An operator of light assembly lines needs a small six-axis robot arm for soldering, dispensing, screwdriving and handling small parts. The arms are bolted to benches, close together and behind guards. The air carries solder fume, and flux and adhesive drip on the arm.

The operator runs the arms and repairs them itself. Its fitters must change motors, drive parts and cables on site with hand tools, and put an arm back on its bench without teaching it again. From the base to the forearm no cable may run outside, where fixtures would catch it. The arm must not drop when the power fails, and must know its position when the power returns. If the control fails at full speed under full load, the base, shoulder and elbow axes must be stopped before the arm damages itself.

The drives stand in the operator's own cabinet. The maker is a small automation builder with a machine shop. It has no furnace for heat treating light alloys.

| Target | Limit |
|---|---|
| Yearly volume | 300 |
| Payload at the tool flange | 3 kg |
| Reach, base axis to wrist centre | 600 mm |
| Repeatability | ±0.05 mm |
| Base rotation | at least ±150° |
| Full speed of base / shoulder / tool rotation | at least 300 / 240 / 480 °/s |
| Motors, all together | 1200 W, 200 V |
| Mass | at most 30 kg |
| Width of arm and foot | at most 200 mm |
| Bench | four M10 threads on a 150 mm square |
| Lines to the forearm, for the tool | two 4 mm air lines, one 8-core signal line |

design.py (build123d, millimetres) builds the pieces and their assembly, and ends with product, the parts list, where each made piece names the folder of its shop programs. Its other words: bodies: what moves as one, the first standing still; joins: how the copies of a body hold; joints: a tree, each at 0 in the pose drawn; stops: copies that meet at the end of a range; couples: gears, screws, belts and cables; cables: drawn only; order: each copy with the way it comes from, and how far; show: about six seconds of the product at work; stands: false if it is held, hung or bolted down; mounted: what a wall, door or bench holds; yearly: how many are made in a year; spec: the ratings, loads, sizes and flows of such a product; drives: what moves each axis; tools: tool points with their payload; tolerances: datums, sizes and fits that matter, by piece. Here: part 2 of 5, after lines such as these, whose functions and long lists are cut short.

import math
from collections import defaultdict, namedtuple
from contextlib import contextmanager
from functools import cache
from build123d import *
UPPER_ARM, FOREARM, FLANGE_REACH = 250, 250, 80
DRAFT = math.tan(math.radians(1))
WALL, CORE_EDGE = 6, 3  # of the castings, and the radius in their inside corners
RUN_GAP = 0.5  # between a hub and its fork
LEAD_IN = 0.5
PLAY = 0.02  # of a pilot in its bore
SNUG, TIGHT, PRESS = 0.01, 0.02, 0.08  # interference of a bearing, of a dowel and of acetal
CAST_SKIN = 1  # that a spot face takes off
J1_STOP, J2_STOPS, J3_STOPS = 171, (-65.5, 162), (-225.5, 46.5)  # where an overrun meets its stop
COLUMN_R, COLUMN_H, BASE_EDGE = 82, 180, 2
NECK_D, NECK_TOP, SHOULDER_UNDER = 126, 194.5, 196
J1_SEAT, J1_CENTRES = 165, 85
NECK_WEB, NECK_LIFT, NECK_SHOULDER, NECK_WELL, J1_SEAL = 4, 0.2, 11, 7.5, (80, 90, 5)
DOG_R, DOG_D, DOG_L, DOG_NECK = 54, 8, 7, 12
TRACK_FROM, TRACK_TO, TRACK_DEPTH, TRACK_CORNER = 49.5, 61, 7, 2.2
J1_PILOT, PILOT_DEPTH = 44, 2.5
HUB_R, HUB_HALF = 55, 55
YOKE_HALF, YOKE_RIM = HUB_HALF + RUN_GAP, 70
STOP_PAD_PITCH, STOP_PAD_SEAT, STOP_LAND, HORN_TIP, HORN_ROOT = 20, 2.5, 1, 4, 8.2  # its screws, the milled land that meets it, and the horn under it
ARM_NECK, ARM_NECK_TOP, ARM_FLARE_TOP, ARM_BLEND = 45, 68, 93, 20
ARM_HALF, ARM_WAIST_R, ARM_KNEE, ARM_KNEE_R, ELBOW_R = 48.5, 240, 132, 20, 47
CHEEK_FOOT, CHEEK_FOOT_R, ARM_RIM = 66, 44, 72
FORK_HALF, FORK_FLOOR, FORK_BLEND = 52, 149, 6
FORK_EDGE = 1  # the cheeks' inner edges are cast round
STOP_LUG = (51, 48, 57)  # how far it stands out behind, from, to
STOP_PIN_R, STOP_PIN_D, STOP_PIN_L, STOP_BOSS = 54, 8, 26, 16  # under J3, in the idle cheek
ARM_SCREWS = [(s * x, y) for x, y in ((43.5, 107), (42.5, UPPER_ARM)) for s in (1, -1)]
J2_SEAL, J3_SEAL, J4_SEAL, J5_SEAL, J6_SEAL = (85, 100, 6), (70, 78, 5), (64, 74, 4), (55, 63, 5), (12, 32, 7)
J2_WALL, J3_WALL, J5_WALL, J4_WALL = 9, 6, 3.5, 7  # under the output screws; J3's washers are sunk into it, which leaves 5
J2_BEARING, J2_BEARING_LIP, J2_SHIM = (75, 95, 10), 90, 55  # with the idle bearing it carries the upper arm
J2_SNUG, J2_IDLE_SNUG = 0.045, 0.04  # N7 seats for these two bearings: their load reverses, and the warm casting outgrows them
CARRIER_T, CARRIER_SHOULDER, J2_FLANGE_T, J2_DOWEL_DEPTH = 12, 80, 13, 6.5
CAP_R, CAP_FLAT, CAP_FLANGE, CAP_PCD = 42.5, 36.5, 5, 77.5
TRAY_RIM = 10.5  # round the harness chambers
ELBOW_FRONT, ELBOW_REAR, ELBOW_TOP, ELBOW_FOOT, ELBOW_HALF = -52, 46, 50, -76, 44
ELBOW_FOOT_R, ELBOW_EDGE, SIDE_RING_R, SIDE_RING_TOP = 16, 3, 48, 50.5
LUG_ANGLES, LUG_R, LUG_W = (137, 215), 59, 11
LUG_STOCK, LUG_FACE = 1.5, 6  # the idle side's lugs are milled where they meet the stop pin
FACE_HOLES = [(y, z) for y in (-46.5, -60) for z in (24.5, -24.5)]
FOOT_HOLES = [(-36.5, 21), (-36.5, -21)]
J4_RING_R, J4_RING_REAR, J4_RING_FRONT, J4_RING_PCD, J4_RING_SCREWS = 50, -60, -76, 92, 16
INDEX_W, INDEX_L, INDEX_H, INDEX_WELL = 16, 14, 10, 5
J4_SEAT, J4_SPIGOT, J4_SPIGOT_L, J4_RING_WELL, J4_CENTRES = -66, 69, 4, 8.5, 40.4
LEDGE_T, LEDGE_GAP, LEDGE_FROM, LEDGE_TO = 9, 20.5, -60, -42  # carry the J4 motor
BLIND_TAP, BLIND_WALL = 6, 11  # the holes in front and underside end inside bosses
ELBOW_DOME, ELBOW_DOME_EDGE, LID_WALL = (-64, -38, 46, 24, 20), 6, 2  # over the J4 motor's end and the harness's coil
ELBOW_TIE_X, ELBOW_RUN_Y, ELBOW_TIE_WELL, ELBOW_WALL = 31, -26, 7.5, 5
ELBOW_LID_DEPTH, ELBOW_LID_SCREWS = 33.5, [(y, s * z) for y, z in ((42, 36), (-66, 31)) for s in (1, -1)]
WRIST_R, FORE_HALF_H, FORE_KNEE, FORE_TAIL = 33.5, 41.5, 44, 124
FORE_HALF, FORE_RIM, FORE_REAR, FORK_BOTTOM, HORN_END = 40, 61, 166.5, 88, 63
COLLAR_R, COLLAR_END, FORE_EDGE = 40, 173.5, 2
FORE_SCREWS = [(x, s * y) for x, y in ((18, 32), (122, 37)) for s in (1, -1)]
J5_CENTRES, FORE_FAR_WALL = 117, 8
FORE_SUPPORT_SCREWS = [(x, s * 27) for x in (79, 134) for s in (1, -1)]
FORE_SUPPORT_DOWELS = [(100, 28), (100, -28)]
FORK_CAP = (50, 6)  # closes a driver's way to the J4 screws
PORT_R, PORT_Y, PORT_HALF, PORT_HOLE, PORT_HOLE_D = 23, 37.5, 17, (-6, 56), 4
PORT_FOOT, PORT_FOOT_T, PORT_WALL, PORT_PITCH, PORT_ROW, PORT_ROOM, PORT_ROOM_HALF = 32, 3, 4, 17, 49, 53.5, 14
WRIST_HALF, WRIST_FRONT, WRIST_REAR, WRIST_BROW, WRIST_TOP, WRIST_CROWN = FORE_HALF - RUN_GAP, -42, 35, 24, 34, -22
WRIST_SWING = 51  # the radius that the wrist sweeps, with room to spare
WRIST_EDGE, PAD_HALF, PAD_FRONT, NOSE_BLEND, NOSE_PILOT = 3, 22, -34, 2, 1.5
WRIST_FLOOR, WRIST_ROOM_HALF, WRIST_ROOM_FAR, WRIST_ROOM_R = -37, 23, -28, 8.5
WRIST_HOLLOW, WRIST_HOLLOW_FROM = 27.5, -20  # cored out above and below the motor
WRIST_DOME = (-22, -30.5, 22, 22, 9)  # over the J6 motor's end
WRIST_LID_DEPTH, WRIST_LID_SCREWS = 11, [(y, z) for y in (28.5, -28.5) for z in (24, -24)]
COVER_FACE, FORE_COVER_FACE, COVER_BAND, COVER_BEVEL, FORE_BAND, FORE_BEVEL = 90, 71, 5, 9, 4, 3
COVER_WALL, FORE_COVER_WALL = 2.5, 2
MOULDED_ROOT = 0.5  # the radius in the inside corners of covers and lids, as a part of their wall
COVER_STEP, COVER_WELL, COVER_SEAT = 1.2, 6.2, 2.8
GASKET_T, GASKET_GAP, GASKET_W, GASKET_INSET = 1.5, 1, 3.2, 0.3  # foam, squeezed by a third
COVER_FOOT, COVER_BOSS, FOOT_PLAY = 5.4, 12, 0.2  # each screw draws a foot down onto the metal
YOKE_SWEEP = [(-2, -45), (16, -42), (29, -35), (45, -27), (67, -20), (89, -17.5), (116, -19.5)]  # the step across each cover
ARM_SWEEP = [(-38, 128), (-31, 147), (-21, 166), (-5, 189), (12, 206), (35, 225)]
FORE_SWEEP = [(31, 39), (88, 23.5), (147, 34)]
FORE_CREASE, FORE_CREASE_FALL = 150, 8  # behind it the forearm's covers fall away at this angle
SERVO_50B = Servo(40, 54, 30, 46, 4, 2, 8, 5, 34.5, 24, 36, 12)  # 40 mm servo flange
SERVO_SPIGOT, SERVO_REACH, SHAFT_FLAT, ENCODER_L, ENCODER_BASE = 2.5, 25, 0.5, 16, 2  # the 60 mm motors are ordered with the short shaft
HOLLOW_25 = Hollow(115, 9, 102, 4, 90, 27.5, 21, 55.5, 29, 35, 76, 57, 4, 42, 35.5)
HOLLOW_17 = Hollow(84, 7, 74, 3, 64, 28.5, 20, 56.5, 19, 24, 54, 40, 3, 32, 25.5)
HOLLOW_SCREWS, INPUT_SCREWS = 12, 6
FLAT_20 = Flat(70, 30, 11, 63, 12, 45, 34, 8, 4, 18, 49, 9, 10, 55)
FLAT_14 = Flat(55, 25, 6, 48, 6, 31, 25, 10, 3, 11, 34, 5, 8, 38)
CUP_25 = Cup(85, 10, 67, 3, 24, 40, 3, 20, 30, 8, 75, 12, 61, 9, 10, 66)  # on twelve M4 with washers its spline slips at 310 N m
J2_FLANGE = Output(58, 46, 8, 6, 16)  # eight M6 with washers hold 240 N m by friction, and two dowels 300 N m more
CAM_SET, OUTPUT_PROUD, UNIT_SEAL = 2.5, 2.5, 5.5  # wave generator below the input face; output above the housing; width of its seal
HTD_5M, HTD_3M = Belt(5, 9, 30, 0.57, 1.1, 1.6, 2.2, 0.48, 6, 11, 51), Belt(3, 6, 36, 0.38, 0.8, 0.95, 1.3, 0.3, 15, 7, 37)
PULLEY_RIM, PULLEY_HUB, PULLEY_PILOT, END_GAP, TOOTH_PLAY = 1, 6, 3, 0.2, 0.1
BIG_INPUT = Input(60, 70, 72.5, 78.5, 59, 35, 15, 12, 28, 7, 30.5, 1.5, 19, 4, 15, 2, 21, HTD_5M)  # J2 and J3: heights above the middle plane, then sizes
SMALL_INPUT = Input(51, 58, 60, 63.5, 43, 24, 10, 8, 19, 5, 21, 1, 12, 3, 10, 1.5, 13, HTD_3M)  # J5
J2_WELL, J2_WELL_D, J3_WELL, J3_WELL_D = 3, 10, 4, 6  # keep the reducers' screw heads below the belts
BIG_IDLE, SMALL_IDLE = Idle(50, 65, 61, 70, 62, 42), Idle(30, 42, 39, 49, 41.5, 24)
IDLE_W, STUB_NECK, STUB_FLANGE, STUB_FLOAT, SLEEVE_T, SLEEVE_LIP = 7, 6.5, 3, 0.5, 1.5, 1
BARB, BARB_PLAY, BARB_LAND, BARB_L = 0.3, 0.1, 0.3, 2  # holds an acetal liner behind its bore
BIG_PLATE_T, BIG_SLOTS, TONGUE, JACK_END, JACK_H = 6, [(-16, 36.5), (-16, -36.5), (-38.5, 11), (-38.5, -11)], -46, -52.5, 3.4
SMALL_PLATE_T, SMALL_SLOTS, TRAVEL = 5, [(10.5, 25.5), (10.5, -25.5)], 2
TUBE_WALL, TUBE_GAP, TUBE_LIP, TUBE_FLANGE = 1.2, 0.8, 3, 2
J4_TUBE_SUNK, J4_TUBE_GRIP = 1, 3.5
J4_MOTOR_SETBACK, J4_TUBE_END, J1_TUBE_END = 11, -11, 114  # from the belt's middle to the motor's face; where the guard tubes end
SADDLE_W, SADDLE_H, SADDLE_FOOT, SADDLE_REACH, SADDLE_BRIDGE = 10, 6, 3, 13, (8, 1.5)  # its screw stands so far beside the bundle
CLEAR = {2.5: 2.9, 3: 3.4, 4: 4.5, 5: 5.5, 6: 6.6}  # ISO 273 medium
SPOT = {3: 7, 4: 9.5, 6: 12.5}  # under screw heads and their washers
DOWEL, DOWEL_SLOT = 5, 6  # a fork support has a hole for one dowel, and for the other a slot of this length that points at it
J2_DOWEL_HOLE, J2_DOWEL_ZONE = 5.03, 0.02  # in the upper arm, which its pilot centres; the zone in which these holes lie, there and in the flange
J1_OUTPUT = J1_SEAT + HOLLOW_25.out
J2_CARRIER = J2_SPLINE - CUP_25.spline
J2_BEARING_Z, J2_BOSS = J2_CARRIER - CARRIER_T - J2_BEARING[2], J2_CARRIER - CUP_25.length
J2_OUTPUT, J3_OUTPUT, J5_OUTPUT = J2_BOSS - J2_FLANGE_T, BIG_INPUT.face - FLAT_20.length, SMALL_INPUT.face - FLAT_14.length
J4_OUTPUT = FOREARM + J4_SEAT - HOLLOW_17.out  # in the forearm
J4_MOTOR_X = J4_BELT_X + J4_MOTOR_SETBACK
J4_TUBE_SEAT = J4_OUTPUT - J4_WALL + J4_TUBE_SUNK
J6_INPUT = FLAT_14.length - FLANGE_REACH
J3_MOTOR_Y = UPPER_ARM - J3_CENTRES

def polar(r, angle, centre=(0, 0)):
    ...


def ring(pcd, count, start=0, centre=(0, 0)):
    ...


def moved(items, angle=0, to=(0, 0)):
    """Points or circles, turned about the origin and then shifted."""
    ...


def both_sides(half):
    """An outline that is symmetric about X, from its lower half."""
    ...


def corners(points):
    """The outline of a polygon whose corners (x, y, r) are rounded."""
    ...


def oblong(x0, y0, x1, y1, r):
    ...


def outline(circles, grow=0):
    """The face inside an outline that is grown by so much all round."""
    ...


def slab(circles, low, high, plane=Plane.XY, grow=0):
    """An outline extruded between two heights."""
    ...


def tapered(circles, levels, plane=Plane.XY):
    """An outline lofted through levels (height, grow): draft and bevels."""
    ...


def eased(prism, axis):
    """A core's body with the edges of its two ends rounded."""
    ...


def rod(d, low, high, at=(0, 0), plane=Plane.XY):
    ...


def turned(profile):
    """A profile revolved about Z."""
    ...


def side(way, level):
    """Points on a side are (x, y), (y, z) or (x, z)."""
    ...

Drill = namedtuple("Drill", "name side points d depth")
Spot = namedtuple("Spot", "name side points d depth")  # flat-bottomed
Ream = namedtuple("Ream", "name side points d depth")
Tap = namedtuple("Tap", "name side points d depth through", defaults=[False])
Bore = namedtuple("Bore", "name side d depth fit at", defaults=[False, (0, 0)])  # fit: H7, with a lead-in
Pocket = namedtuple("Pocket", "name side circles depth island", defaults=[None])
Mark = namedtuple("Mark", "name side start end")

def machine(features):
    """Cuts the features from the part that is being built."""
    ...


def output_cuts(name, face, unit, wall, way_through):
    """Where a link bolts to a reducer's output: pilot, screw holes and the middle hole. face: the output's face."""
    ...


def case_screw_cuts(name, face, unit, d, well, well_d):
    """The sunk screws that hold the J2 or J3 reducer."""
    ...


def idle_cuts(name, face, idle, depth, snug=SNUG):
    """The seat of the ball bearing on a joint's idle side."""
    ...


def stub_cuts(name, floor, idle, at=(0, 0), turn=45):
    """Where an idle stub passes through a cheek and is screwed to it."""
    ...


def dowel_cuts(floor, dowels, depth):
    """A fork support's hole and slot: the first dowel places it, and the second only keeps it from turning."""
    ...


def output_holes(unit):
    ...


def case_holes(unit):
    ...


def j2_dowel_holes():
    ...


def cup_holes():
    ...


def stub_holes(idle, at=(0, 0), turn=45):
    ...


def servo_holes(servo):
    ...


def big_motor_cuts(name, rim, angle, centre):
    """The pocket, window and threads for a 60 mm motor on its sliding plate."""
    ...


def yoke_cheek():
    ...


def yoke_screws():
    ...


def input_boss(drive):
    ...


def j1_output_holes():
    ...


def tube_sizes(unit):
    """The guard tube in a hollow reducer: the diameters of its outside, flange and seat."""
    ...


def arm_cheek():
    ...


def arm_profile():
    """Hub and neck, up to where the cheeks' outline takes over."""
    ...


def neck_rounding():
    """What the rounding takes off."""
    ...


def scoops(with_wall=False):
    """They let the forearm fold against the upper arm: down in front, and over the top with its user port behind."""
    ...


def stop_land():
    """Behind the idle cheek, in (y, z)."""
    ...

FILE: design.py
@cache
def arm_body():
    gap = oblong(FORK_FLOOR, -FORK_HALF, UPPER_ARM + 70, FORK_HALF, FORK_BLEND)
    with BuildPart() as part:
        add(slab(arm_profile(), -HUB_HALF, HUB_HALF))
        add(slab(arm_cheek(), -ARM_RIM, ARM_RIM))
        add(tapered(gap, [(-60, 60 * DRAFT), (0, 0), (60, 60 * DRAFT)], Plane.YZ), mode=Mode.SUBTRACT)
        fillet([e for e in part.edges().filter_by(GeomType.ELLIPSE) if e.center().Y > FORK_FLOOR + FORK_BLEND and abs(e.center().Z) < FORK_HALF + 1], FORK_EDGE)
        add(scoops(), mode=Mode.SUBTRACT)
        add(tapered(oblong(STOP_LUG[1], HUB_HALF - 11, STOP_LUG[2], HUB_HALF - 0.5, 1.5), [(ARM_NECK - 2, 0.2), (STOP_LUG[0], 0)], Plane.YZ))
        add(tapered(stop_land(), [(ARM_NECK, 0.2), (ARM_HALF + STOP_LAND, 0)], Plane.YZ))
    return part.part


ARM_TRAY = SIDE_RING_TOP + STUB_NECK
ARM_WINDOW = oblong(-22, CHEEK_FOOT + 8, 22, FORK_FLOOR - 14, 16)
ARM_SADDLE = (SADDLE_REACH, 139)
STOP_PIN_AT = (0, UPPER_ARM - STOP_PIN_R)


@cache
def arm_room():
    """The hollow of hub and body."""
    inside = HUB_HALF - WALL
    with BuildPart() as part:
        add(eased(slab(oblong(WALL - ARM_NECK, 20, ARM_NECK - WALL, FORK_FLOOR - WALL + 0.5, 8), -inside, inside), Axis.Z))
        add(rod(J2_BEARING_LIP + 2 * WALL, J2_OUTPUT - J2_WALL - CAST_SKIN, HUB_HALF), mode=Mode.SUBTRACT)
        add(rod(J2_SEAL[1] + 10, J2_BEARING_Z - 4, HUB_HALF), mode=Mode.SUBTRACT)
        add(eased(rod(2 * (HUB_R - WALL), -inside, J2_OUTPUT - J2_WALL - CAST_SKIN), Axis.Z))
        add(rod(BIG_IDLE.bearing + 2 * WALL, -HUB_HALF, IDLE_W + 3 - HUB_HALF), mode=Mode.SUBTRACT)
        add(slab(oblong(-HUB_R, HUB_R / 2, 2 * WALL - ARM_NECK, ARM_NECK_TOP, CORE_EDGE), J2_BEARING_Z, HUB_HALF), mode=Mode.SUBTRACT)  # backs the wall that meets the J2 buffer
        add(scoops(with_wall=True), mode=Mode.SUBTRACT)
        add(slab(ARM_WINDOW, -ARM_TRAY - 1, 1 - inside))
    return part.part


def arm_tray():
    return [(x, y - 4 * (y < ARM_KNEE), r - TRAY_RIM) for x, y, r in arm_cheek()]


def cap_outline(grow=0):
    """The flange of the J3 input cap: round, with flats that pass the cover screws."""
    r, y = CAP_R + grow, math.sqrt((CAP_R - 5) ** 2 - (CAP_FLAT - 5) ** 2)
    half = [(0, 0, r), (CAP_FLAT - 5, -y, 5 + grow), (CAP_FLAT - 5, y, 5 + grow)]
    return half + moved(half, 180)


def cap_holes():
    return [polar(CAP_PCD / 2, a) for a in (40, 90, 140, 220, 270, 320)]


def arm_cuts():
    near, far, hub, j3 = side("+Z", ARM_RIM), side("-Z", -ARM_RIM), side("+Z", HUB_HALF), (0, UPPER_ARM)
    cap_seat = side("+Z", BIG_INPUT.wall - CAP_FLANGE)
    return [
        Bore("J2 seal", hub, J2_SEAL[1], J2_SEAL[2], True),
        Bore("room for the J2 reducer", hub, J2_BEARING_LIP, HUB_HALF - J2_OUTPUT - OUTPUT_PROUD + 0.5),
        Bore("J2 bearing", hub.down(J2_SEAL[2]), J2_BEARING[1] - J2_SNUG, HUB_HALF - J2_SEAL[2] - J2_BEARING_Z, True),
        *output_cuts("J2", side("+Z", J2_OUTPUT), J2_FLANGE, J2_WALL, J2_FLANGE.bore + 2),
        Ream("J2 output dowels", side("+Z", J2_OUTPUT), j2_dowel_holes(), J2_DOWEL_HOLE, J2_DOWEL_DEPTH),
        Spot("seats of the J2 output screws", side("-Z", J2_OUTPUT - J2_WALL - CAST_SKIN), output_holes(J2_FLANGE), SPOT[6], CAST_SKIN),
        *big_motor_cuts("J3", ARM_RIM, -90, (0, J3_MOTOR_Y)),
        Pocket("belt chamber", near, oblong(-35, J3_MOTOR_Y - JACK_END + 5, 35, UPPER_ARM - CAP_R - 5, 8), ARM_RIM - BIG_INPUT.motor_z),
        Pocket("J3 cap recess", near, moved(cap_outline(0.5), 0, j3), ARM_RIM - BIG_INPUT.wall + CAP_FLANGE),
        Bore("J3 reducer pilot", cap_seat, FLAT_20.od, BIG_INPUT.wall - CAP_FLANGE - FORK_HALF + 1, True, j3),
        Tap("J3 cap screws", cap_seat, moved(cap_holes(), 0, j3), 3, 8),
        Tap("cover screws", near, ARM_SCREWS, 3, 8),
        *idle_cuts("J2", side("-Z", -HUB_HALF), BIG_IDLE, IDLE_W + 3.5, J2_IDLE_SNUG),
        Pocket("harness chamber", far, arm_tray(), ARM_RIM - ARM_TRAY, [(*STOP_PIN_AT, STOP_BOSS / 2)]),
        Ream("J3 stop pin", far, [STOP_PIN_AT], STOP_PIN_D - TIGHT, ARM_RIM - FORK_HALF + 0.5),
        *stub_cuts("J3", side("-Z", -ARM_TRAY), BIG_IDLE, j3),
        Tap("tie saddle", side("-Z", -ARM_TRAY), [ARM_SADDLE], 4, ARM_TRAY - HUB_HALF + WALL + 1, True),
        Tap("cover screws", far, ARM_SCREWS, 3, 8),
        Mark("J2 zero mark", side("-X", -HUB_R), (0, HUB_HALF - 10), (0, HUB_HALF + 0.2)),
        Mark("J3 zero mark", side("+X", ELBOW_R), (UPPER_ARM, -FORK_HALF), (UPPER_ARM, -FORK_HALF - 8)),
    ]


def make_upper_arm():
    with BuildPart() as part:
        add(arm_body())
        add([neck_rounding(), arm_room()], mode=Mode.SUBTRACT)
        machine(arm_cuts())
    return part.part


# ======== Elbow
def elbow_section():
    """The housing seen from the front, in (y, z). Top and bottom have draft from the middle."""
    lean = DRAFT * ELBOW_HALF
    half = [(ELBOW_FOOT, 0, 0), (ELBOW_FOOT + lean, -ELBOW_HALF, ELBOW_FOOT_R), (ELBOW_TOP - lean + 1, -ELBOW_HALF, ELBOW_EDGE), (ELBOW_TOP + 1, 0, 0)]
    return corners(both_sides(half))


def stop_lug_angles():
    """The idle side's lugs lie so that they meet the stop pin at the two ends of J3.."""
    beside = math.degrees(math.asin((LUG_W + STOP_PIN_D) / 2 / STOP_PIN_R))
    return -90 - J3_STOPS[0] + beside, 270 - J3_STOPS[1] - beside


@cache
def elbow_body(rear=ELBOW_REAR, boss=J4_RING_REAR, ring_top=SIDE_RING_TOP):
    lean = DRAFT * ELBOW_HALF / 2
    plan = corners(both_sides([(ELBOW_FRONT - lean, 0, 0), (ELBOW_FRONT + lean, -ELBOW_HALF - 0.1, ELBOW_EDGE), (rear + 5, -ELBOW_HALF - 0.1, 0)]))
    with BuildPart() as part:
        add(slab(elbow_section(), ELBOW_FRONT - 2, rear, Plane.YZ))
        add(slab(plan, -ELBOW_TOP - 5, 5 - ELBOW_FOOT, Plane.XZ), mode=Mode.INTERSECT)
        add(rod(2 * J4_RING_R, boss, ELBOW_FRONT + 1, plane=Plane.YZ))
        for s in (1, -1):
            levels = [(s * (ELBOW_HALF - 4), 0.2), (s * ring_top, 0)]
            add(tapered([(0, 0, SIDE_RING_R)], levels))
            angles, half = (LUG_ANGLES, LUG_W / 2) if s > 0 else (stop_lug_angles(), LUG_W / 2 + LUG_STOCK)
            add([tapered(moved(oblong(SIDE_RING_R - 5, -half, LUG_R, half, 1.5), angle), levels) for angle in angles])
        split(bisect_by=Plane.YZ.offset(rear), keep=Keep.BOTTOM)
    return part.part


LEDGE_X, STOCK_ON_LEDGE = J4_MOTOR_X - SMALL_PLATE_T, 1.5


def j4_plate_screws():
    return moved(SMALL_SLOTS, 180, (-J4_CENTRES, 0))


@cache
def elbow_room():
    """The hollow of the elbow, open at the rear."""
    inside, wall = ELBOW_HALF - ELBOW_WALL, ELBOW_WALL
    with BuildPart() as part:
        add(eased(slab(oblong(ELBOW_FOOT + wall + 0.5, -inside, ELBOW_TOP - wall, inside, ELBOW_FOOT_R - wall), ELBOW_FRONT + WALL, ELBOW_REAR + 10, Plane.YZ), Axis.X))
        add(rod(FLAT_20.od + 12, J3_OUTPUT - 2, ELBOW_HALF), mode=Mode.SUBTRACT)
        add(rod(FLAT_20.out_d + 6, J3_OUTPUT - J3_WALL - CAST_SKIN, ELBOW_HALF), mode=Mode.SUBTRACT)
        add([rod(10, ELBOW_REAR - 12, ELBOW_REAR + 12, at, Plane.YZ) for at in ELBOW_LID_SCREWS], mode=Mode.SUBTRACT)
        for s in (1, -1):
            ledge = oblong(LEDGE_FROM, min(s * LEDGE_GAP, s * ELBOW_HALF), LEDGE_TO, max(s * LEDGE_GAP, s * ELBOW_HALF), 2)
            add(slab(ledge, LEDGE_X - LEDGE_T, LEDGE_X + STOCK_ON_LEDGE, Plane.YZ), mode=Mode.SUBTRACT)
        add([slab([(ELBOW_FOOT + 5, z, 5.5), (y, z, 5.5)], ELBOW_FRONT, ELBOW_FRONT + BLIND_WALL, Plane.YZ) for y, z in FACE_HOLES[:2]], mode=Mode.SUBTRACT)
        add([slab([(ELBOW_FRONT, z, 5), (x, z, 5)], -ELBOW_FOOT - BLIND_WALL, -ELBOW_FOOT, Plane.XZ) for x, z in FOOT_HOLES], mode=Mode.SUBTRACT)
    return part.part


def j4_ring_holes():
    return ring(J4_RING_PCD, J4_RING_SCREWS, 180 / J4_RING_SCREWS)


ELBOW_SADDLE = (ELBOW_TIE_X, ELBOW_RUN_Y - SADDLE_REACH)


def elbow_cuts():
    flanks = [moved(oblong(SIDE_RING_R + 0.6, y, LUG_R + 5, y + 7, 3.3), angle) for angle, y in zip(stop_lug_angles(), (-LUG_W / 2 - 7, LUG_W / 2))]
    near, boss = side("+Z", SIDE_RING_TOP), side("-X", J4_RING_REAR)
    return [
        Bore("J3 seal", near, J3_SEAL[1], J3_SEAL[2], True),
        Bore("room for the J3 reducer", near, FLAT_20.od + 2, SIDE_RING_TOP - J3_OUTPUT - OUTPUT_PROUD + 0.5),
        *output_cuts("J3", side("+Z", J3_OUTPUT), FLAT_20, J3_WALL, FLAT_20.bore + 2),
        Spot("seats of the J3 output screws", side("-Z", J3_OUTPUT - J3_WALL - CAST_SKIN), output_holes(FLAT_20), SPOT[4], CAST_SKIN + WASHER_T[4]),  # the washers are sunk, which keeps the heads off the harness
        *idle_cuts("J3", side("-Z", -SIDE_RING_TOP), BIG_IDLE, SIDE_RING_TOP - ELBOW_HALF + 5.5),
        Bore("J4 ring pilot", boss, J4_SPIGOT, J4_SPIGOT_L + 1, True),
        Bore("room for the J4 reducer", boss, HOLLOW_17.body + 2, HOLLOW_17.depth + J4_SEAT - J4_RING_REAR + 0.5),
        Tap("J4 ring screws", boss, j4_ring_holes(), 3, 5.5),
        Tap("holes in the front face", side("-X", ELBOW_FRONT - 0.5), FACE_HOLES, 4, BLIND_TAP + 0.5),
        Tap("holes in the underside", side("-Y", ELBOW_FOOT), FOOT_HOLES, 4, BLIND_TAP),
        Pocket("seat of the J4 motor plate", side("+X", LEDGE_X + STOCK_ON_LEDGE), oblong(LEDGE_FROM - 0.5, 7 - ELBOW_HALF, LEDGE_TO + 0.2, ELBOW_HALF - 7, 6.3), STOCK_ON_LEDGE),
        Tap("J4 motor plate screws", side("+X", LEDGE_X), j4_plate_screws(), 4, LEDGE_T + 0.5, True),
        Tap("lid screws", side("+X", ELBOW_REAR), ELBOW_LID_SCREWS, 3, 7),
        *[Pocket("stop face", side("-Z", -SIDE_RING_TOP), flank, LUG_FACE) for flank in flanks],
        Spot("well for the tie saddle's screw", side("-Z", -SIDE_RING_TOP), [ELBOW_SADDLE], SPOT[4], ELBOW_TIE_WELL),
        Drill("tie saddle", side("-Z", ELBOW_TIE_WELL - SIDE_RING_TOP), [ELBOW_SADDLE], CLEAR[4], SIDE_RING_TOP - ELBOW_TIE_WELL - ELBOW_HALF + ELBOW_WALL + 0.5),
        Mark("J3 zero mark", side("+X", ELBOW_REAR), (0, -ELBOW_HALF), (0, -SIDE_RING_TOP)),
    ]


def make_elbow_housing():
    with BuildPart() as part:
        add(elbow_body())
        add(elbow_room(), mode=Mode.SUBTRACT)
        machine(elbow_cuts())
    return part.part

# ======== Forearm
def fore_cheek():
    return both_sides([(0, 0, WRIST_R), (FORE_KNEE, 20 - FORE_HALF_H, 20), (FORE_TAIL, 0, FORE_HALF_H)])


def fork_gap():
    """The room in which the wrist swings, in (x, z). It has draft from the middle plane."""
    return [(FORK_BOTTOM - FORE_HALF, 0, FORE_HALF), (-60, 0, FORE_HALF)]


@cache
def fore_body(rim=FORE_RIM, far=FORE_HALF, collar=COLLAR_END):
    tall = FORE_HALF_H + 2
    levels = [(-tall, DRAFT * tall - 0.4), (0, -0.4), (tall, DRAFT * tall - 0.4)]
    with BuildPart() as part:
        add(slab(fore_cheek(), -far, rim))
        add(slab(oblong(FORE_TAIL - 10, -FORE_HALF_H, FORE_REAR, FORE_HALF_H, FORE_EDGE), -far, FORE_HALF))
        add(rod(2 * COLLAR_R - 1, FORE_REAR - 1, collar, plane=Plane.YZ))
        add(tapered(fork_gap(), levels, Plane.XZ), mode=Mode.SUBTRACT)
        add(tapered(oblong(-60, -FORE_HALF - 20, HORN_END, -10, 2), levels, Plane.XZ), mode=Mode.SUBTRACT)
    return part.part


FORE_WINDOW = oblong(J5_CENTRES - 20, -19.5, FORE_TAIL + 28, 19.5, 9)
PORT_WINDOW = oblong(FORE_TAIL - 15, PORT_WALL - PORT_HALF, FORE_TAIL + 20, PORT_HALF - PORT_WALL, 4.5)
FORE_TRAY = WRIST_HALF + STUB_NECK
FORE_CHAMBER = both_sides([(0, 0, 27), (30, -42, -15), (56, -17, 15), (FORE_TAIL + 3, 0, 32)])
FORE_RUN_Y, COUPLER_AT = -14.5, (62, 13)  # of the J6 leads; where the user lead unplugs
FORE_SADDLE = (88, FORE_RUN_Y + SADDLE_REACH)


@cache
def fore_room():
    """The hollow of the forearm's body."""
    half = FORE_HALF_H - 5
    with BuildPart() as part:
        add(eased(slab(oblong(FORK_BOTTOM - 6, FORE_FAR_WALL - FORE_HALF, J4_OUTPUT - J4_WALL - CAST_SKIN, FORE_HALF - WALL, 5), -half, half, Plane.XZ), Axis.Y))
        add(rod(2 * (FORE_HALF + 5), -half - 1, half + 1, (FORK_BOTTOM - FORE_HALF, 0), Plane.XZ), mode=Mode.SUBTRACT)
        add(rod(FORK_CAP[0] + 9, FORK_BOTTOM - 10, FORK_BOTTOM + FORK_CAP[1], plane=Plane.YZ), mode=Mode.SUBTRACT)
        add(slab(FORE_WINDOW, -FORE_HALF - 10, -20))
    return part.part


def j4_output_holes():
    return ring(HOLLOW_17.out_pcd, HOLLOW_SCREWS, 15)


def port_screws():
    return [(FORE_TAIL + s * (PORT_FOOT - 4), 0) for s in (1, -1)]


def fore_cuts():
    near, far, rear, out = side("+Z", FORE_RIM), side("-Z", -FORE_HALF), side("+X", COLLAR_END), side("+X", J4_OUTPUT)
    drive, unit, tube_d, inner = SMALL_INPUT, HOLLOW_17, tube_sizes(HOLLOW_17), side("-X", J4_OUTPUT - J4_WALL - CAST_SKIN)
    return [
        Bore("top of the bearing boss", near, drive.boss_d + 4, FORE_RIM - drive.boss),
        Pocket("J5 pulley chamber", near, [(0, 0, 27.5), (FORE_KNEE, 0, 24)], FORE_RIM - drive.wall, input_boss(drive)),
        Pocket("belt chamber", near, oblong(33, -31, 92, 31, 8), FORE_RIM - FORE_HALF - 5),
        Pocket("J5 motor plate pocket", near, oblong(80, -31.5, J5_CENTRES + 25, 31.5, 6.5), FORE_RIM - drive.motor_z),
        Pocket("J5 motor window", side("+Z", drive.motor_z), oblong(J5_CENTRES - 22.5, -21, J5_CENTRES + 22.5, 21, 4.5), drive.motor_z - FORE_HALF + WALL + 0.5),
        Tap("J5 motor plate screws", side("+Z", drive.motor_z), moved(SMALL_SLOTS, 0, (J5_CENTRES, 0)), 4, drive.motor_z - FORE_HALF + WALL + 0.5, True),
        Drill("J5 reducer screws", side("+Z", drive.wall), case_holes(FLAT_14), CLEAR[3], drive.wall - drive.face + 0.5),
        Tap("cover screws", near, FORE_SCREWS, 3, 8),
        Bore("inner face of the cheek", side("-Z", FORE_HALF - 1), 2 * WRIST_SWING, 1 + RUN_GAP),
        Bore("J5 reducer pilot", side("-Z", FORE_HALF + RUN_GAP), FLAT_14.od, drive.face - FORE_HALF - RUN_GAP, True),
        Bore("J5 input bearings", side("-Z", drive.face), drive.bearing - SNUG, drive.boss - drive.face + 0.5, True),
        Tap("front screws of the fork support", far, FORE_SUPPORT_SCREWS[:2], 4, FORE_FAR_WALL),
        Tap("rear screws of the fork support", far, FORE_SUPPORT_SCREWS[2:], 4, FORE_FAR_WALL + 0.5, True),
        Ream("fork support dowels", far, FORE_SUPPORT_DOWELS, DOWEL - TIGHT, FORE_FAR_WALL + 0.5),
        Bore("J4 seal", rear, J4_SEAL[1], J4_SEAL[2], True),
        Bore("room for the J4 reducer", rear, unit.body + 2, COLLAR_END - J4_OUTPUT - PILOT_DEPTH),
        Bore("J4 output pilot", out.down(-PILOT_DEPTH), unit.out_d, PILOT_DEPTH, True),
        Bore("room for the input shaft's end", out, unit.shaft + 2, J4_WALL - J4_TUBE_SUNK - J4_TUBE_GRIP),
        Bore("sealing cap", side("-X", FORK_BOTTOM - 12), FORK_CAP[0], FORK_CAP[1] + 12.5),
        Bore("room for the guard tube's flange", inner, tube_d[1] + 0.5, CAST_SKIN + J4_TUBE_SUNK),
        Bore("guard tube seat", side("-X", J4_TUBE_SEAT), tube_d[2], J4_TUBE_GRIP + 0.5, True),
        Spot("seats of the J4 output screws", inner, j4_output_holes(), SPOT[3], CAST_SKIN),
        Drill("J4 output screws", out, j4_output_holes(), CLEAR[3], J4_WALL + 0.5),
        Pocket("way to the user port", side("+Y", FORE_HALF_H), PORT_WINDOW, 5.5),
        Tap("user port screws", side("+Y", FORE_HALF_H), port_screws(), 3, 5.5, True),
        Mark("J4 zero mark", side("-Y", 0.5 - COLLAR_R), (FORE_REAR + 2.5, 0), (COLLAR_END, 0)),
        Mark("J5 zero mark", side("+Y", WRIST_TOP), (0, FORE_HALF + RUN_GAP), (0, FORE_HALF + 8)),
    ]


def make_forearm():
    with BuildPart() as part:
        add(fore_body())
        add(fore_room(), mode=Mode.SUBTRACT)
        machine(fore_cuts())
    return part.part


def fore_support_cuts():
    floor, through = side("-Z", -FORE_TRAY), FORE_TRAY - FORE_HALF + 0.5
    return [
        Pocket("harness chamber", side("-Z", -FORE_RIM), FORE_CHAMBER, FORE_RIM - FORE_TRAY),
        *stub_cuts("J5", floor, SMALL_IDLE),
        Pocket("harness window", floor, FORE_WINDOW, through),
        Drill("screws to the forearm", floor, FORE_SUPPORT_SCREWS, CLEAR[4], through),
        *dowel_cuts(floor, FORE_SUPPORT_DOWELS, through),
        Tap("tie saddle", floor, [FORE_SADDLE], 4, through, True),
        Tap("user coupler", floor, moved(strip_holes("User coupler"), 90, COUPLER_AT), 3, through, True),
        Tap("cover screws", side("-Z", -FORE_RIM), FORE_SCREWS, 3, 8),
    ]


def make_forearm_support():
    """The forearm's idle cheek, which comes off to let the wrist in."""
    with BuildPart() as part:
        add(slab(fore_cheek(), -FORE_RIM, -FORE_HALF))
        machine(fore_support_cuts())
    return part.part


# ======== Wrist
def wrist_profile():
    """The front has draft from the middle."""
    return corners(both_sides([(WRIST_FRONT - DRAFT * WRIST_BROW, 0, 0), (WRIST_FRONT, -WRIST_BROW, 6), (WRIST_CROWN, -WRIST_TOP, 45), (WRIST_REAR + 10, -WRIST_TOP, 0)]))


@cache
def wrist_body(half=WRIST_HALF, nose=J6_INPUT, rear=WRIST_REAR):
    pad = oblong(PAD_FRONT, -PAD_HALF, 0, PAD_HALF, 2)
    with BuildPart() as part:
        add(slab(wrist_profile(), -half, half))
        add(rod(FLAT_14.od, nose, WRIST_CROWN, plane=Plane.YZ))
        root = [e for e in part.edges() if nose + 1 < e.center().X < WRIST_CROWN and all(abs(math.hypot(p.Y, p.Z) - FLAT_14.od / 2) < 0.01 for p in e.positions([0, 0.5, 1])) and e.geom_type != GeomType.LINE]
        fillet(root, NOSE_BLEND)
        add(tapered(pad, [(-WRIST_BROW + 1, 0.3), (-WRIST_TOP, 0)], Plane.XZ))
        split(bisect_by=Plane.YZ.offset(rear), keep=Keep.BOTTOM)
    return part.part


def wrist_motor_room():
    return oblong(-WRIST_ROOM_HALF, WRIST_ROOM_FAR, WRIST_ROOM_HALF, J5_OUTPUT - J5_WALL, WRIST_ROOM_R)


def wrist_room():
    """Lightens the walls above and below the motor."""
    room = oblong(-WRIST_HOLLOW, WRIST_ROOM_FAR + 7, WRIST_HOLLOW, J5_OUTPUT - J5_WALL - 5, 8)
    return eased(slab(room, WRIST_HOLLOW_FROM, WRIST_REAR + 30, Plane.YZ), Axis.X)


def nose_holes():
    return ring(FLAT_14.pcd, FLAT_14.screws)


def wrist_cuts():
    near, nose, rear = side("+Z", WRIST_HALF), side("-X", J6_INPUT), side("+X", WRIST_REAR)
    return [
        Pocket("motor room", rear, wrist_motor_room(), WRIST_REAR - WRIST_FLOOR),
        Tap("lid screws", rear, WRIST_LID_SCREWS, 3, 7),
        Bore("J6 motor pilot", nose.down(-NOSE_PILOT), SERVO_50B.spigot, WRIST_FLOOR - J6_INPUT + 2, True),
        Bore("J6 seal", nose.down(-NOSE_PILOT), J6_SEAL[1], J6_SEAL[2], True),
        Tap("J6 reducer screws", nose, nose_holes(), 2.5, 6),
        Drill("relief before the motor threads", nose, servo_holes(SERVO_50B), CLEAR[4], 9),
        Tap("J6 motor screws", nose, servo_holes(SERVO_50B), 4, WRIST_FLOOR - J6_INPUT + 0.5, True),
        Bore("J5 seal", near, J5_SEAL[1], J5_SEAL[2], True),
        Bore("room for the J5 reducer", near, FLAT_14.od + 2, WRIST_HALF - J5_OUTPUT - OUTPUT_PROUD + 0.5),
        *output_cuts("J5", side("+Z", J5_OUTPUT), FLAT_14, J5_WALL, FLAT_14.bore + 1),
        *idle_cuts("J5", side("-Z", -WRIST_HALF), SMALL_IDLE, WRIST_HALF + WRIST_ROOM_FAR + 4),
        Mark("J5 zero mark", side("+Y", WRIST_TOP), (0, WRIST_HALF - 10), (0, WRIST_HALF - 1.5)),
    ]


def make_wrist_body():
    with BuildPart() as part:
        add(wrist_body())
        fillet([e for e in part.edges() if abs(abs(e.center().Z) - WRIST_HALF) < 1e-6 and e.center().X < WRIST_REAR - 1], WRIST_EDGE)
        add(wrist_room(), mode=Mode.SUBTRACT)
        add(rod(spline_bore(FLAT_14) - PLAY, J6_INPUT - NOSE_PILOT, J6_INPUT, plane=Plane.YZ))  # centres the reducer
        machine(wrist_cuts())
    return part.part


def spline_bore(unit):
    return unit.cam + 2.4


# ======== Covers. Each is drawn for the drive side; the idle side's is its mirror image.
Cover = namedtuple("Cover", "circles screws rim face band bevel wall")


def cover_sizes(link):
    return {
        "shoulder": Cover(yoke_cheek(), yoke_screws(), YOKE_RIM, COVER_FACE, COVER_BAND, COVER_BEVEL, COVER_WALL),
        "upper arm": Cover(arm_cheek(), ARM_SCREWS, ARM_RIM, COVER_FACE, COVER_BAND - 1, COVER_BEVEL, COVER_WALL),
        "forearm": Cover(fore_cheek(), FORE_SCREWS, FORE_RIM, FORE_COVER_FACE, FORE_BAND, FORE_BEVEL, FORE_COVER_WALL),
    }[link]


def cover_hollows(link, z, deep=False):
    """The parts of a cover's face that lie a step lower, with the step's flank at 45 degrees. deep: the flank runs on below the step."""
    sweeps = {"shoulder": [(YOKE_SWEEP, -1)], "upper arm": [(ARM_SWEEP, 1)], "forearm": [(FORE_SWEEP, 1), ([(x, -y) for x, y in FORE_SWEEP], -1)]}[link]
    hollows = []
    for points, way in sweeps:
        a, b = Vector(points[0]), Vector(points[-1])
        out = Vector(0, 0, way).cross(b - a).normalized()
        lead_in, run_out = a + (a - Vector(points[1])).normalized() * 14, b + (b - Vector(points[-2])).normalized() * 14
        rim = [run_out, run_out + (b - a) * 0.6 + out * 30, b + out * 150, a + out * 150, lead_in + (a - b) * 0.6 + out * 30, lead_in]
        with BuildSketch(Plane.XY.offset(z - COVER_STEP)) as sketch:
            with BuildLine():
                Spline(lead_in, *points, run_out)
                Polyline(rim)
            make_face()
        hollows.append(extrude(sketch.sketch, 3, dir=(Vector(0, 0, 1) - out).normalized(), both=deep, mode=Mode.PRIVATE))
    if link == "forearm":
        hollows.append(slab(moved(oblong(-8, 0, 30, 6, 0), -FORE_CREASE_FALL, (FORE_CREASE, z)), -FORE_HALF_H, FORE_HALF_H, Plane.XZ))
    return hollows


@cache
def cover_body(link):
    c = cover_sizes(link)
    with BuildPart() as part:
        add(tapered(c.circles, [(c.rim + GASKET_GAP, 0), (c.rim + c.band, -0.15), (c.face, -c.bevel)]))
        add(cover_hollows(link, c.face), mode=Mode.SUBTRACT)
        add([tapered([(*at, COVER_FOOT / 2)], [(c.rim, 0), (c.rim + GASKET_GAP, 0.05)]) for at in c.screws])
        for x, y in c.screws:
            well = [(x, y, COVER_WELL / 2)] + [(x, y * 1.3, COVER_WELL / 2)] * (link == "forearm")
            add(tapered(well, [(c.rim + GASKET_GAP + COVER_SEAT, 0), (c.face + 1, 0.3)]), mode=Mode.SUBTRACT)
            add(rod(CLEAR[3], c.rim, c.face, (x, y)), mode=Mode.SUBTRACT)
    return part.part


def cover_inside(link, top, hollows=()):
    """What lies under a cover's face, up to that height, with the corner between face and bevel rounded.."""
    c = cover_sizes(link)
    knee, slope = c.rim + c.band - 0.7, c.bevel / (c.face - c.rim - c.band)
    with BuildPart() as part:
        add(tapered(c.circles, [(c.rim - 1, 0.05 - c.wall), (knee, -0.15 - c.wall), (top, -0.15 - c.wall - slope * (top - knee))]))
        for hollow in hollows:
            add(hollow, mode=Mode.SUBTRACT)
        bevel = [face for face in part.faces() if abs(face.bounding_box().min.Z - knee) < 0.1]
        fillet([e for face in bevel for e in face.edges() if e.bounding_box().min.Z > knee + 0.1], MOULDED_ROOT * c.wall)
    return part.part


@cache
def cover_room(link):
    """The inside of a cover, less its screw bosses."""
    c = cover_sizes(link)
    top, by_levels = c.face - c.wall, link == "shoulder"  # its step runs out along the bevel, so each level is rounded by itself
    hollows = cover_hollows(link, top, by_levels)
    with BuildPart() as part:
        if by_levels:
            add(cover_inside(link, top))
            add(hollows, mode=Mode.SUBTRACT)
            add(cover_inside(link, top - COVER_STEP))
        else:
            add(cover_inside(link, top, hollows))
        for x, y in c.screws:
            boss = [(x, y, COVER_BOSS / 2)] + [(x, y * 1.3, COVER_BOSS / 2)] * (link == "forearm")
            add(tapered(boss, [(c.rim - 2, 0), (c.face, 0.4)]), mode=Mode.SUBTRACT)
    return part.part


def side_cover(link, idle_side=False):
    with BuildPart() as part:
        add(cover_body(link))
        add(cover_room(link), mode=Mode.SUBTRACT)
        if idle_side:
            mirror(about=Plane.XY, mode=Mode.REPLACE)
    return part.part


def make_shoulder_drive_cover():
    return side_cover("shoulder")


def make_shoulder_idle_cover():
    return side_cover("shoulder", True)


def make_upper_arm_drive_cover():
    return side_cover("upper arm")


def make_upper_arm_idle_cover():
    return side_cover("upper arm", True)


def make_forearm_drive_cover():
    return side_cover("forearm")


def make_forearm_idle_cover():
    return side_cover("forearm", True)


def cover_gasket(link):
    """Lies under either cover of a link, and passes inside its screws.."""
    c = cover_sizes(link)
    rim = outline(c.circles, 3).outer_wire()
    runs = [(at, tuple(rim.closest_points(Vector(at))[0])[:2]) for at in c.screws]
    lobes, notches = ([slab([(*p, r) for p in run], 0, GASKET_T) for run in runs] for r in (COVER_BOSS / 2, COVER_FOOT / 2 + FOOT_PLAY))
    with BuildPart() as part:
        add(slab(c.circles, 0, GASKET_T, grow=-GASKET_INSET))
        add(slab(c.circles, 0, GASKET_T, grow=-GASKET_INSET - GASKET_W) - lobes, mode=Mode.SUBTRACT)
        add(notches, mode=Mode.SUBTRACT)
    return part.part


def make_shoulder_gasket():
    return cover_gasket("shoulder")


def make_upper_arm_gasket():
    return cover_gasket("upper arm")


def make_forearm_gasket():
    return cover_gasket("forearm")


# ======== Moulded lids over the motors' ends. They lie on z = 0, with the link's Y along X.
def lid_sizes(link):
    if link == "wrist":
        return oblong(1 - WRIST_TOP, 4 - WRIST_HALF, WRIST_TOP - 1, WRIST_HALF - 4, 4), WRIST_DOME, WRIST_LID_DEPTH, WRIST_LID_SCREWS, 2 * LID_WALL
    rim = corners(both_sides([(ELBOW_FOOT + 1.5, 1 - ELBOW_HALF, ELBOW_FOOT_R - 1), (ELBOW_TOP - 0.5, 1 - ELBOW_HALF, ELBOW_EDGE)]))
    return rim, ELBOW_DOME, ELBOW_LID_DEPTH, ELBOW_LID_SCREWS, ELBOW_DOME_EDGE


def lid_body(link):
    rim, dome, depth, screws, edge = lid_sizes(link)
    with BuildPart() as part:
        add(tapered(oblong(*dome), [(0, 0), (depth, -2 * DRAFT * depth)]))
        fillet(part.faces().sort_by(Axis.Z)[-1].edges(), edge)
        add(tapered(rim, [(0, 0), (COVER_WALL, -0.1)]))
        fillet(part.faces().filter_by(Plane.XY).sort_by(Axis.Z)[1].inner_wires()[0].edges(), MOULDED_ROOT * LID_WALL)
        add([rod(CLEAR[3], 0, COVER_WALL, at) for at in screws], mode=Mode.SUBTRACT)
    return part.part


def lid_room(link):
    rim, dome, depth, _, edge = lid_sizes(link)
    with BuildPart() as part:
        add(tapered(oblong(*dome), [(-1, 2 * DRAFT - LID_WALL), (depth - LID_WALL, -LID_WALL - 2 * DRAFT * (depth - LID_WALL))]))
        fillet(part.faces().sort_by(Axis.Z)[-1].edges(), edge - LID_WALL)
        add(slab(rim, -1, 0))
        fillet(part.faces().filter_by(Plane.XY).sort_by(Axis.Z)[1].inner_wires()[0].edges(), (1 + MOULDED_ROOT) * LID_WALL)
    return part.part


def moulded_lid(link):
    with BuildPart() as part:
        add(lid_body(link))
        add(lid_room(link), mode=Mode.SUBTRACT)
    return part.part


def make_elbow_lid():
    return moulded_lid("elbow")


def make_wrist_lid():
    return moulded_lid("wrist")


# ======== Turned pieces. Each has a profile, and features that are milled afterwards.
def turned_piece(profile, cuts=()):
    with BuildPart() as part:
        add(turned(profile))
        machine(cuts)
    return part.part


NECK_FOOT = J1_SEAT + HOLLOW_25.flange


def neck_ring_profile():
    """Clamps the J1 reducer's flange, and carries the J1 seal and stop."""
    inside, pilot, seal = HOLLOW_25.body / 2 + 0.5, (HOLLOW_25.od + 1 - 5 * PLAY) / 2, J1_SEAL[1] / 2
    step, top = COLUMN_H + NECK_LIFT - NECK_FOOT, NECK_TOP - NECK_FOOT
    return [(inside, 0), (pilot, 0, LEAD_IN), (pilot, step), (NECK_D / 2, step, 0.3), (NECK_D / 2, top, LEAD_IN), (seal, top, LEAD_IN),
            (seal, top - J1_SEAL[2] - 0.5), (seal - 2, top - J1_SEAL[2] - 0.5), (seal - 2, NECK_SHOULDER), (inside, NECK_SHOULDER)]


def hollow_case_holes(unit):
    return ring(unit.pcd, HOLLOW_SCREWS, 15)


def dog_track():
    """Runs round the neck ring but for a land in front, whose flat sides end J1 both ways.."""
    beside = DOG_D / 2 - TRACK_CORNER
    end = moved([(math.sqrt(r**2 - beside**2), beside, TRACK_CORNER) for r in (TRACK_TO - TRACK_CORNER, TRACK_FROM + TRACK_CORNER)], J1_STOP)
    return [(0, 0, TRACK_TO), *end, (0, 0, -TRACK_FROM), *[(x, -y, r) for x, y, r in end[::-1]]]


def neck_ring_cuts():
    top = NECK_TOP - NECK_FOOT
    return [
        Pocket("track of the J1 stop", side("+Z", top), dog_track(), TRACK_DEPTH),
        Spot("wells for the J1 reducer screws", side("+Z", top), hollow_case_holes(HOLLOW_25), NECK_WELL, top - NECK_WEB),
        Drill("J1 reducer screws", side("+Z", NECK_WEB), hollow_case_holes(HOLLOW_25), CLEAR[4], NECK_WEB + 0.5),
        Mark("J1 zero mark", side("-X", -NECK_D / 2), (0, top - 8), (0, top)),
    ]


def make_neck_ring():
    return turned_piece(neck_ring_profile(), neck_ring_cuts())


J1_FLANGE_T = SHOULDER_UNDER - J1_OUTPUT


def j1_flange_profile():
    """Joins the yoke to the J1 output."""
    unit, rim, pilot, (_, lip, seat) = HOLLOW_25, J1_SEAL[0] / 2, (J1_PILOT - PLAY) / 2, tube_sizes(HOLLOW_25)
    top, floor = J1_FLANGE_T + PILOT_DEPTH - 0.2, J1_FLANGE_T + PILOT_DEPTH - TUBE_FLANGE
    return [(seat / 2, 2), (unit.shaft / 2 + 1, 2), (unit.shaft / 2 + 1, 0), (unit.out_d / 2, 0), (unit.out_d / 2, -PILOT_DEPTH, LEAD_IN), (rim, -PILOT_DEPTH, 1),
            (rim, J1_FLANGE_T, LEAD_IN), (pilot, J1_FLANGE_T), (pilot, top, LEAD_IN), (lip / 2 + 0.25, top), (lip / 2 + 0.25, floor), (seat / 2, floor, LEAD_IN)]


def j1_flange_cuts():
    return [Drill("J1 output screws", side("+Z", J1_FLANGE_T), j1_output_holes(), CLEAR[4], J1_FLANGE_T + 0.5)]


def make_j1_flange():
    return turned_piece(j1_flange_profile(), j1_flange_cuts())


def j2_carrier_profile():
    """Is screwed through the J2 circular spline to the yoke, and carries the upper arm's bearing.."""
    bore, journal, rim, shoulder = CUP_25.spigot / 2 + PLAY / 2, (J2_BEARING[0] - 1.5 * PLAY) / 2, CUP_25.od / 2 - 0.2, J2_CARRIER - CARRIER_T
    return [(bore, J2_BEARING_Z), (journal, J2_BEARING_Z, LEAD_IN), (journal, shoulder), (CARRIER_SHOULDER / 2, shoulder), (CARRIER_SHOULDER / 2, shoulder + 1),
            (rim, shoulder + 1, 1), (rim, J2_CARRIER), (bore, J2_CARRIER, LEAD_IN)]


def j2_carrier_cuts():
    return [Tap("J2 reducer screws", side("+Z", J2_CARRIER), case_holes(CUP_25), 4, 7.5)]


def make_j2_carrier():
    return turned_piece(j2_carrier_profile(), j2_carrier_cuts())


def j2_flange_profile():
    """Joins the J2 flexspline, which its spigot centres, to the upper arm.."""
    bore, rim, spigot, top = J2_FLANGE.bore / 2, (J2_FLANGE.out_d - PLAY) / 2, (CUP_25.bore - PLAY) / 2, J2_BOSS + CUP_25.boss_t - 0.5
    return [(bore, J2_OUTPUT, LEAD_IN), (rim, J2_OUTPUT, LEAD_IN), (rim, J2_BOSS, 0.3), (spigot, J2_BOSS), (spigot, top, LEAD_IN), (bore, top)]


def j2_flange_cuts():
    face = side("-Z", J2_OUTPUT)
    return [Tap("flexspline and output screws", face, cup_holes() + output_holes(J2_FLANGE), 6, J2_FLANGE_T, True), Ream("dowels", face, j2_dowel_holes(), DOWEL - TIGHT, J2_DOWEL_DEPTH - 0.5)]


def make_j2_flange():
    return turned_piece(j2_flange_profile(), j2_flange_cuts())


def barbed(bore, grip, start, length=BARB_L):
    """A liner's outside, from the radius at which its barb's ramp starts up to its flange on z = 0."""
    back, crest, seat = -grip - BARB_PLAY, bore / 2 + BARB, (bore + PRESS) / 2
    return [(start, -grip - length), (crest, back - BARB_LAND), (crest, back), (seat, back), (seat, 0)]


def guard_tube_profile(joint):
    """Keeps the harness off a hollow reducer's fast input shaft. J1's is shut in by the yoke, J4's has a barb.."""
    r, lip, seat = (d / 2 for d in tube_sizes(HOLLOW_25 if joint == "J1" else HOLLOW_17))
    if joint == "J1":
        length, grip = SHOULDER_UNDER + PILOT_DEPTH - TUBE_FLANGE - J1_TUBE_END, J1_FLANGE_T - 2
        neck = [(r, -grip - 0.5), (seat + PRESS / 2, -grip), (seat + PRESS / 2, 0)]
    else:
        length, neck = FOREARM + J4_TUBE_END - J4_TUBE_SEAT, barbed(2 * seat, J4_TUBE_GRIP, r, 1.4)
    return [(r - TUBE_WALL, -length, 0.4), (r, -length, 0.3), *neck, (lip, 0), (lip, TUBE_FLANGE), (r - TUBE_WALL, TUBE_FLANGE, 1)]


def make_j1_guard_tube():
    return turned_piece(guard_tube_profile("J1"))


def make_j4_guard_tube():
    return turned_piece(guard_tube_profile("J4"))


def j4_ring_profile():
    """Carries the J4 reducer, which seats on z = 0. Z points forward."""
    front, rear, spigot, recess = J4_SEAT - J4_RING_FRONT, J4_SEAT - J4_RING_REAR, (J4_SPIGOT - PLAY) / 2, HOLLOW_17.od / 2 + 0.25
    return [(HOLLOW_17.body / 2, rear - J4_SPIGOT_L), (spigot, rear - J4_SPIGOT_L, LEAD_IN), (spigot, rear), (J4_RING_R, rear, 0.3), (J4_RING_R, front, 0.3),
            (recess, front), (recess, 0), (HOLLOW_17.body / 2, 0, LEAD_IN)]


INDEX_Z = J4_SEAT - J4_RING_FRONT - INDEX_L / 2


def j4_ring_cuts():
    front = side("+Z", J4_SEAT - J4_RING_FRONT)
    return [
        Spot("wells for the ring's screws", front, j4_ring_holes(), 6, J4_RING_WELL),
        Drill("screws to the elbow", front.down(J4_RING_WELL), j4_ring_holes(), CLEAR[3], J4_RING_REAR - J4_RING_FRONT - J4_RING_WELL + 0.5),
        Tap("J4 reducer screws", side("+Z", 0), hollow_case_holes(HOLLOW_17), 3, J4_RING_REAR - J4_SEAT, True),
        Tap("index block screw", side("+X", J4_RING_R), [(0, INDEX_Z)], 4, J4_RING_R - HOLLOW_17.od / 2, True),
    ]


def make_j4_ring():
    return turned_piece(j4_ring_profile(), j4_ring_cuts())


def j3_cap_profile():
    """Carries the J3 reducer and its input bearings."""
    d, pilot, seat = BIG_INPUT, (FLAT_20.od - PLAY) / 2, (BIG_INPUT.bearing - SNUG) / 2
    return [(seat, d.face, 0.3), (pilot, d.face, LEAD_IN), (pilot, d.wall - CAP_FLANGE), (CAP_R, d.wall - CAP_FLANGE), (CAP_R, d.wall),
            (d.boss_d / 2, d.wall), (d.boss_d / 2, d.boss, 0.3), (seat, d.boss, 0.3)]


def j3_cap_cuts():
    top = side("+Z", BIG_INPUT.wall)
    return [*case_screw_cuts("J3", top, FLAT_20, 3, J3_WELL, J3_WELL_D), Drill("screws to the upper arm", top, cap_holes(), CLEAR[3], CAP_FLANGE + 0.5)]


def make_j3_cap():
    with BuildPart() as part:
        add(turned(j3_cap_profile()))
        add(slab(cap_outline(), BIG_INPUT.face, BIG_INPUT.boss), mode=Mode.INTERSECT)
        machine(j3_cap_cuts())
    return part.part


def shaft_ends(drive):
    """Where an input shaft begins, where its wave generator seats, and where it ends."""
    cam = drive.face - CAM_SET
    return cam - flat_unit_of(drive).cam_w + END_GAP, cam, drive.belt_z + drive.belt.face / 2 - drive.well - END_GAP


def flat_unit_of(drive):
    """J2's wave generator is bored and set like J3's."""
    return FLAT_20 if drive is BIG_INPUT else FLAT_14


def shim_t(drive):
    return drive.boss - drive.face + 2 * (drive.lip - drive.width)

def pulley_foot(drive):
    """Where an input pulley bears on the shim ring over the outer bearing."""
    return drive.boss + drive.lip + shim_t(drive)


def input_shaft_profile(drive):
    """From the wave generator, through two bearings, to the pulley.."""
    (low, cam, high), step = shaft_ends(drive), pulley_foot(drive) - END_GAP
    tip, journal, seat = (flat_unit_of(drive).shaft - PLAY / 2) / 2, drive.journal / 2, (drive.seat - PLAY / 2) / 2
    return [(0, low), (tip, low, 0.3), (tip, cam), (drive.collar / 2, cam), (drive.collar / 2, drive.face - drive.lip), (journal, drive.face - drive.lip),
            (journal, step, 0.3), (seat, step), (seat, high, 0.3), (0, high)]


def input_shaft_cuts(drive):
    low, cam, high = shaft_ends(drive)
    flats = [(flat_unit_of(drive).shaft / 2, low - 4, cam), (drive.seat / 2, pulley_foot(drive) - END_GAP, high + 4)]
    return [
        *[Pocket("flat", side("+X", r), oblong(-8, z0, 8, z1, 3.3), SHAFT_FLAT) for r, z0, z1 in flats],
        *[Tap("end screw", side(way, z), [(0, 0)], drive.screw, 2 * drive.screw) for way, z in (("-Z", low), ("+Z", high))],
    ]


def make_large_input_shaft():
    return turned_piece(input_shaft_profile(BIG_INPUT), input_shaft_cuts(BIG_INPUT))


def make_small_input_shaft():
    return turned_piece(input_shaft_profile(SMALL_INPUT), input_shaft_cuts(SMALL_INPUT))


def tip_r(belt):
    return belt.teeth * belt.pitch / (2 * math.pi) - belt.land


def groove_angles(belt):
    return [360 * (k + 0.5) / belt.teeth for k in range(belt.teeth)]


def tooth_outline(belt):
    """HTD teeth: round grooves, flanks that open outward, and rounded tips. The lands are left as turned."""
    rim, beside = tip_r(belt) + PLAY, (belt.groove + belt.tip) / math.cos(math.radians(belt.flank))
    crest = math.sqrt((rim - belt.tip) ** 2 - beside**2)
    one = [(0, 0, rim), (crest, -beside, belt.tip), (tip_r(belt) - belt.depth + belt.groove, 0, -belt.groove), (crest, beside, belt.tip)]
    return [circle for angle in groove_angles(belt) for circle in moved(one, angle)]


def toothed(belt, profile, cuts=(), bore=None):
    """A pulley, with its belt's middle on z = 0.."""
    half = belt.face / 2
    with BuildPart() as part:
        add(turned(profile))
        add(rod(2 * tip_r(belt) + 2, -half, half) - slab(tooth_outline(belt), -half, half), mode=Mode.SUBTRACT)
        if bore:
            add(bore, mode=Mode.SUBTRACT)
        machine(cuts)
    return part.part


def d_bore(d):
    """The outline of a bore that takes a shaft with a flat."""
    x = d / 2 - SHAFT_FLAT + PLAY
    y = math.sqrt((d / 2) ** 2 - x**2)
    return [(0, 0, d / 2), (x, -y, 0), (x, y, 0)]


def input_pulley_profile(drive):
    """Hollow over the bearing's boss. The bore is the broach's pilot."""
    belt, foot = drive.belt, pulley_foot(drive) - drive.belt_z
    half, bore, well, bell = belt.face / 2, drive.seat / 2 - SHAFT_FLAT, drive.washer / 2 + 0.5, drive.boss_d / 2 + 0.75
    return [(bore, foot, SHAFT_FLAT + 0.3), (bell, foot), (bell, -half - PULLEY_RIM, 0.3), (belt.rim / 2, -half - PULLEY_RIM), (belt.rim / 2, -half),
            (tip_r(belt), -half), (tip_r(belt), half, 0.3), (well, half), (well, half - drive.well), (bore, half - drive.well)]


def input_pulley(drive):
    return toothed(drive.belt, input_pulley_profile(drive), bore=slab(d_bore(drive.seat), -drive.belt.face, drive.belt.face))


def make_large_input_pulley():
    return input_pulley(BIG_INPUT)


def make_small_input_pulley():
    return input_pulley(SMALL_INPUT)


def hollow_pulley_profile(unit, belt):
    half, seat = belt.face / 2, belt.face / 2 + PULLEY_RIM
    return [(unit.bore / 2, -half), (tip_r(belt), -half, 0.3), (tip_r(belt), half), (belt.rim / 2, half), (belt.rim / 2, seat + PULLEY_PILOT, 0.3),
            (unit.in_d / 2, seat + PULLEY_PILOT, LEAD_IN), (unit.in_d / 2, seat), (unit.bore / 2, seat)]


def hollow_pulley_cuts(unit, belt):
    return [Drill("screws to the input shaft", side("-Z", -belt.face / 2), ring(unit.in_pcd, INPUT_SCREWS), 3.2, belt.face + PULLEY_RIM + 0.3)]


def make_j1_pulley():
    return toothed(HTD_5M, hollow_pulley_profile(HOLLOW_25, HTD_5M), hollow_pulley_cuts(HOLLOW_25, HTD_5M))


def make_j4_pulley():
    return toothed(HTD_3M, hollow_pulley_profile(HOLLOW_17, HTD_3M), hollow_pulley_cuts(HOLLOW_17, HTD_3M))


def stub_profile(idle):
    """The hollow pin of a joint's idle side. The bearing floats on it where the reducer locates the joint."""
    neck, journal, end = (idle.journal + 3 - PLAY) / 2, (idle.journal - PLAY / 2) / 2, -STUB_NECK - IDLE_W
    return [(idle.bore / 2, end), (journal, end, LEAD_IN), (journal, STUB_FLOAT - STUB_NECK), (neck, STUB_FLOAT - STUB_NECK, 0.3), (neck, 0), (idle.flange / 2, 0), (idle.flange / 2, STUB_FLANGE, 0.3), (idle.bore / 2, STUB_FLANGE, LEAD_IN)]


def stub_flange_cuts(idle):
    return [Drill("screws", side("+Z", STUB_FLANGE), stub_holes(idle), CLEAR[3], STUB_FLANGE + 0.5)]


def make_large_stub():
    return turned_piece(stub_profile(BIG_IDLE), stub_flange_cuts(BIG_IDLE))


def make_small_stub():
    return turned_piece(stub_profile(SMALL_IDLE), stub_flange_cuts(SMALL_IDLE))


def sleeve_profile(idle):
    """Lines a stub, so that the harness rubs on acetal.."""
    r, grip = idle.bore / 2, STUB_FLANGE + STUB_NECK + IDLE_W
    return [(r - SLEEVE_T, -grip - BARB_L, 0.5), *barbed(idle.bore, grip, r - 0.3), (r + 2, 0), (r + 2, SLEEVE_LIP), (r - SLEEVE_T, SLEEVE_LIP, 1)]


def make_large_sleeve():
    return turned_piece(sleeve_profile(BIG_IDLE))


def make_small_sleeve():
    return turned_piece(sleeve_profile(SMALL_IDLE))
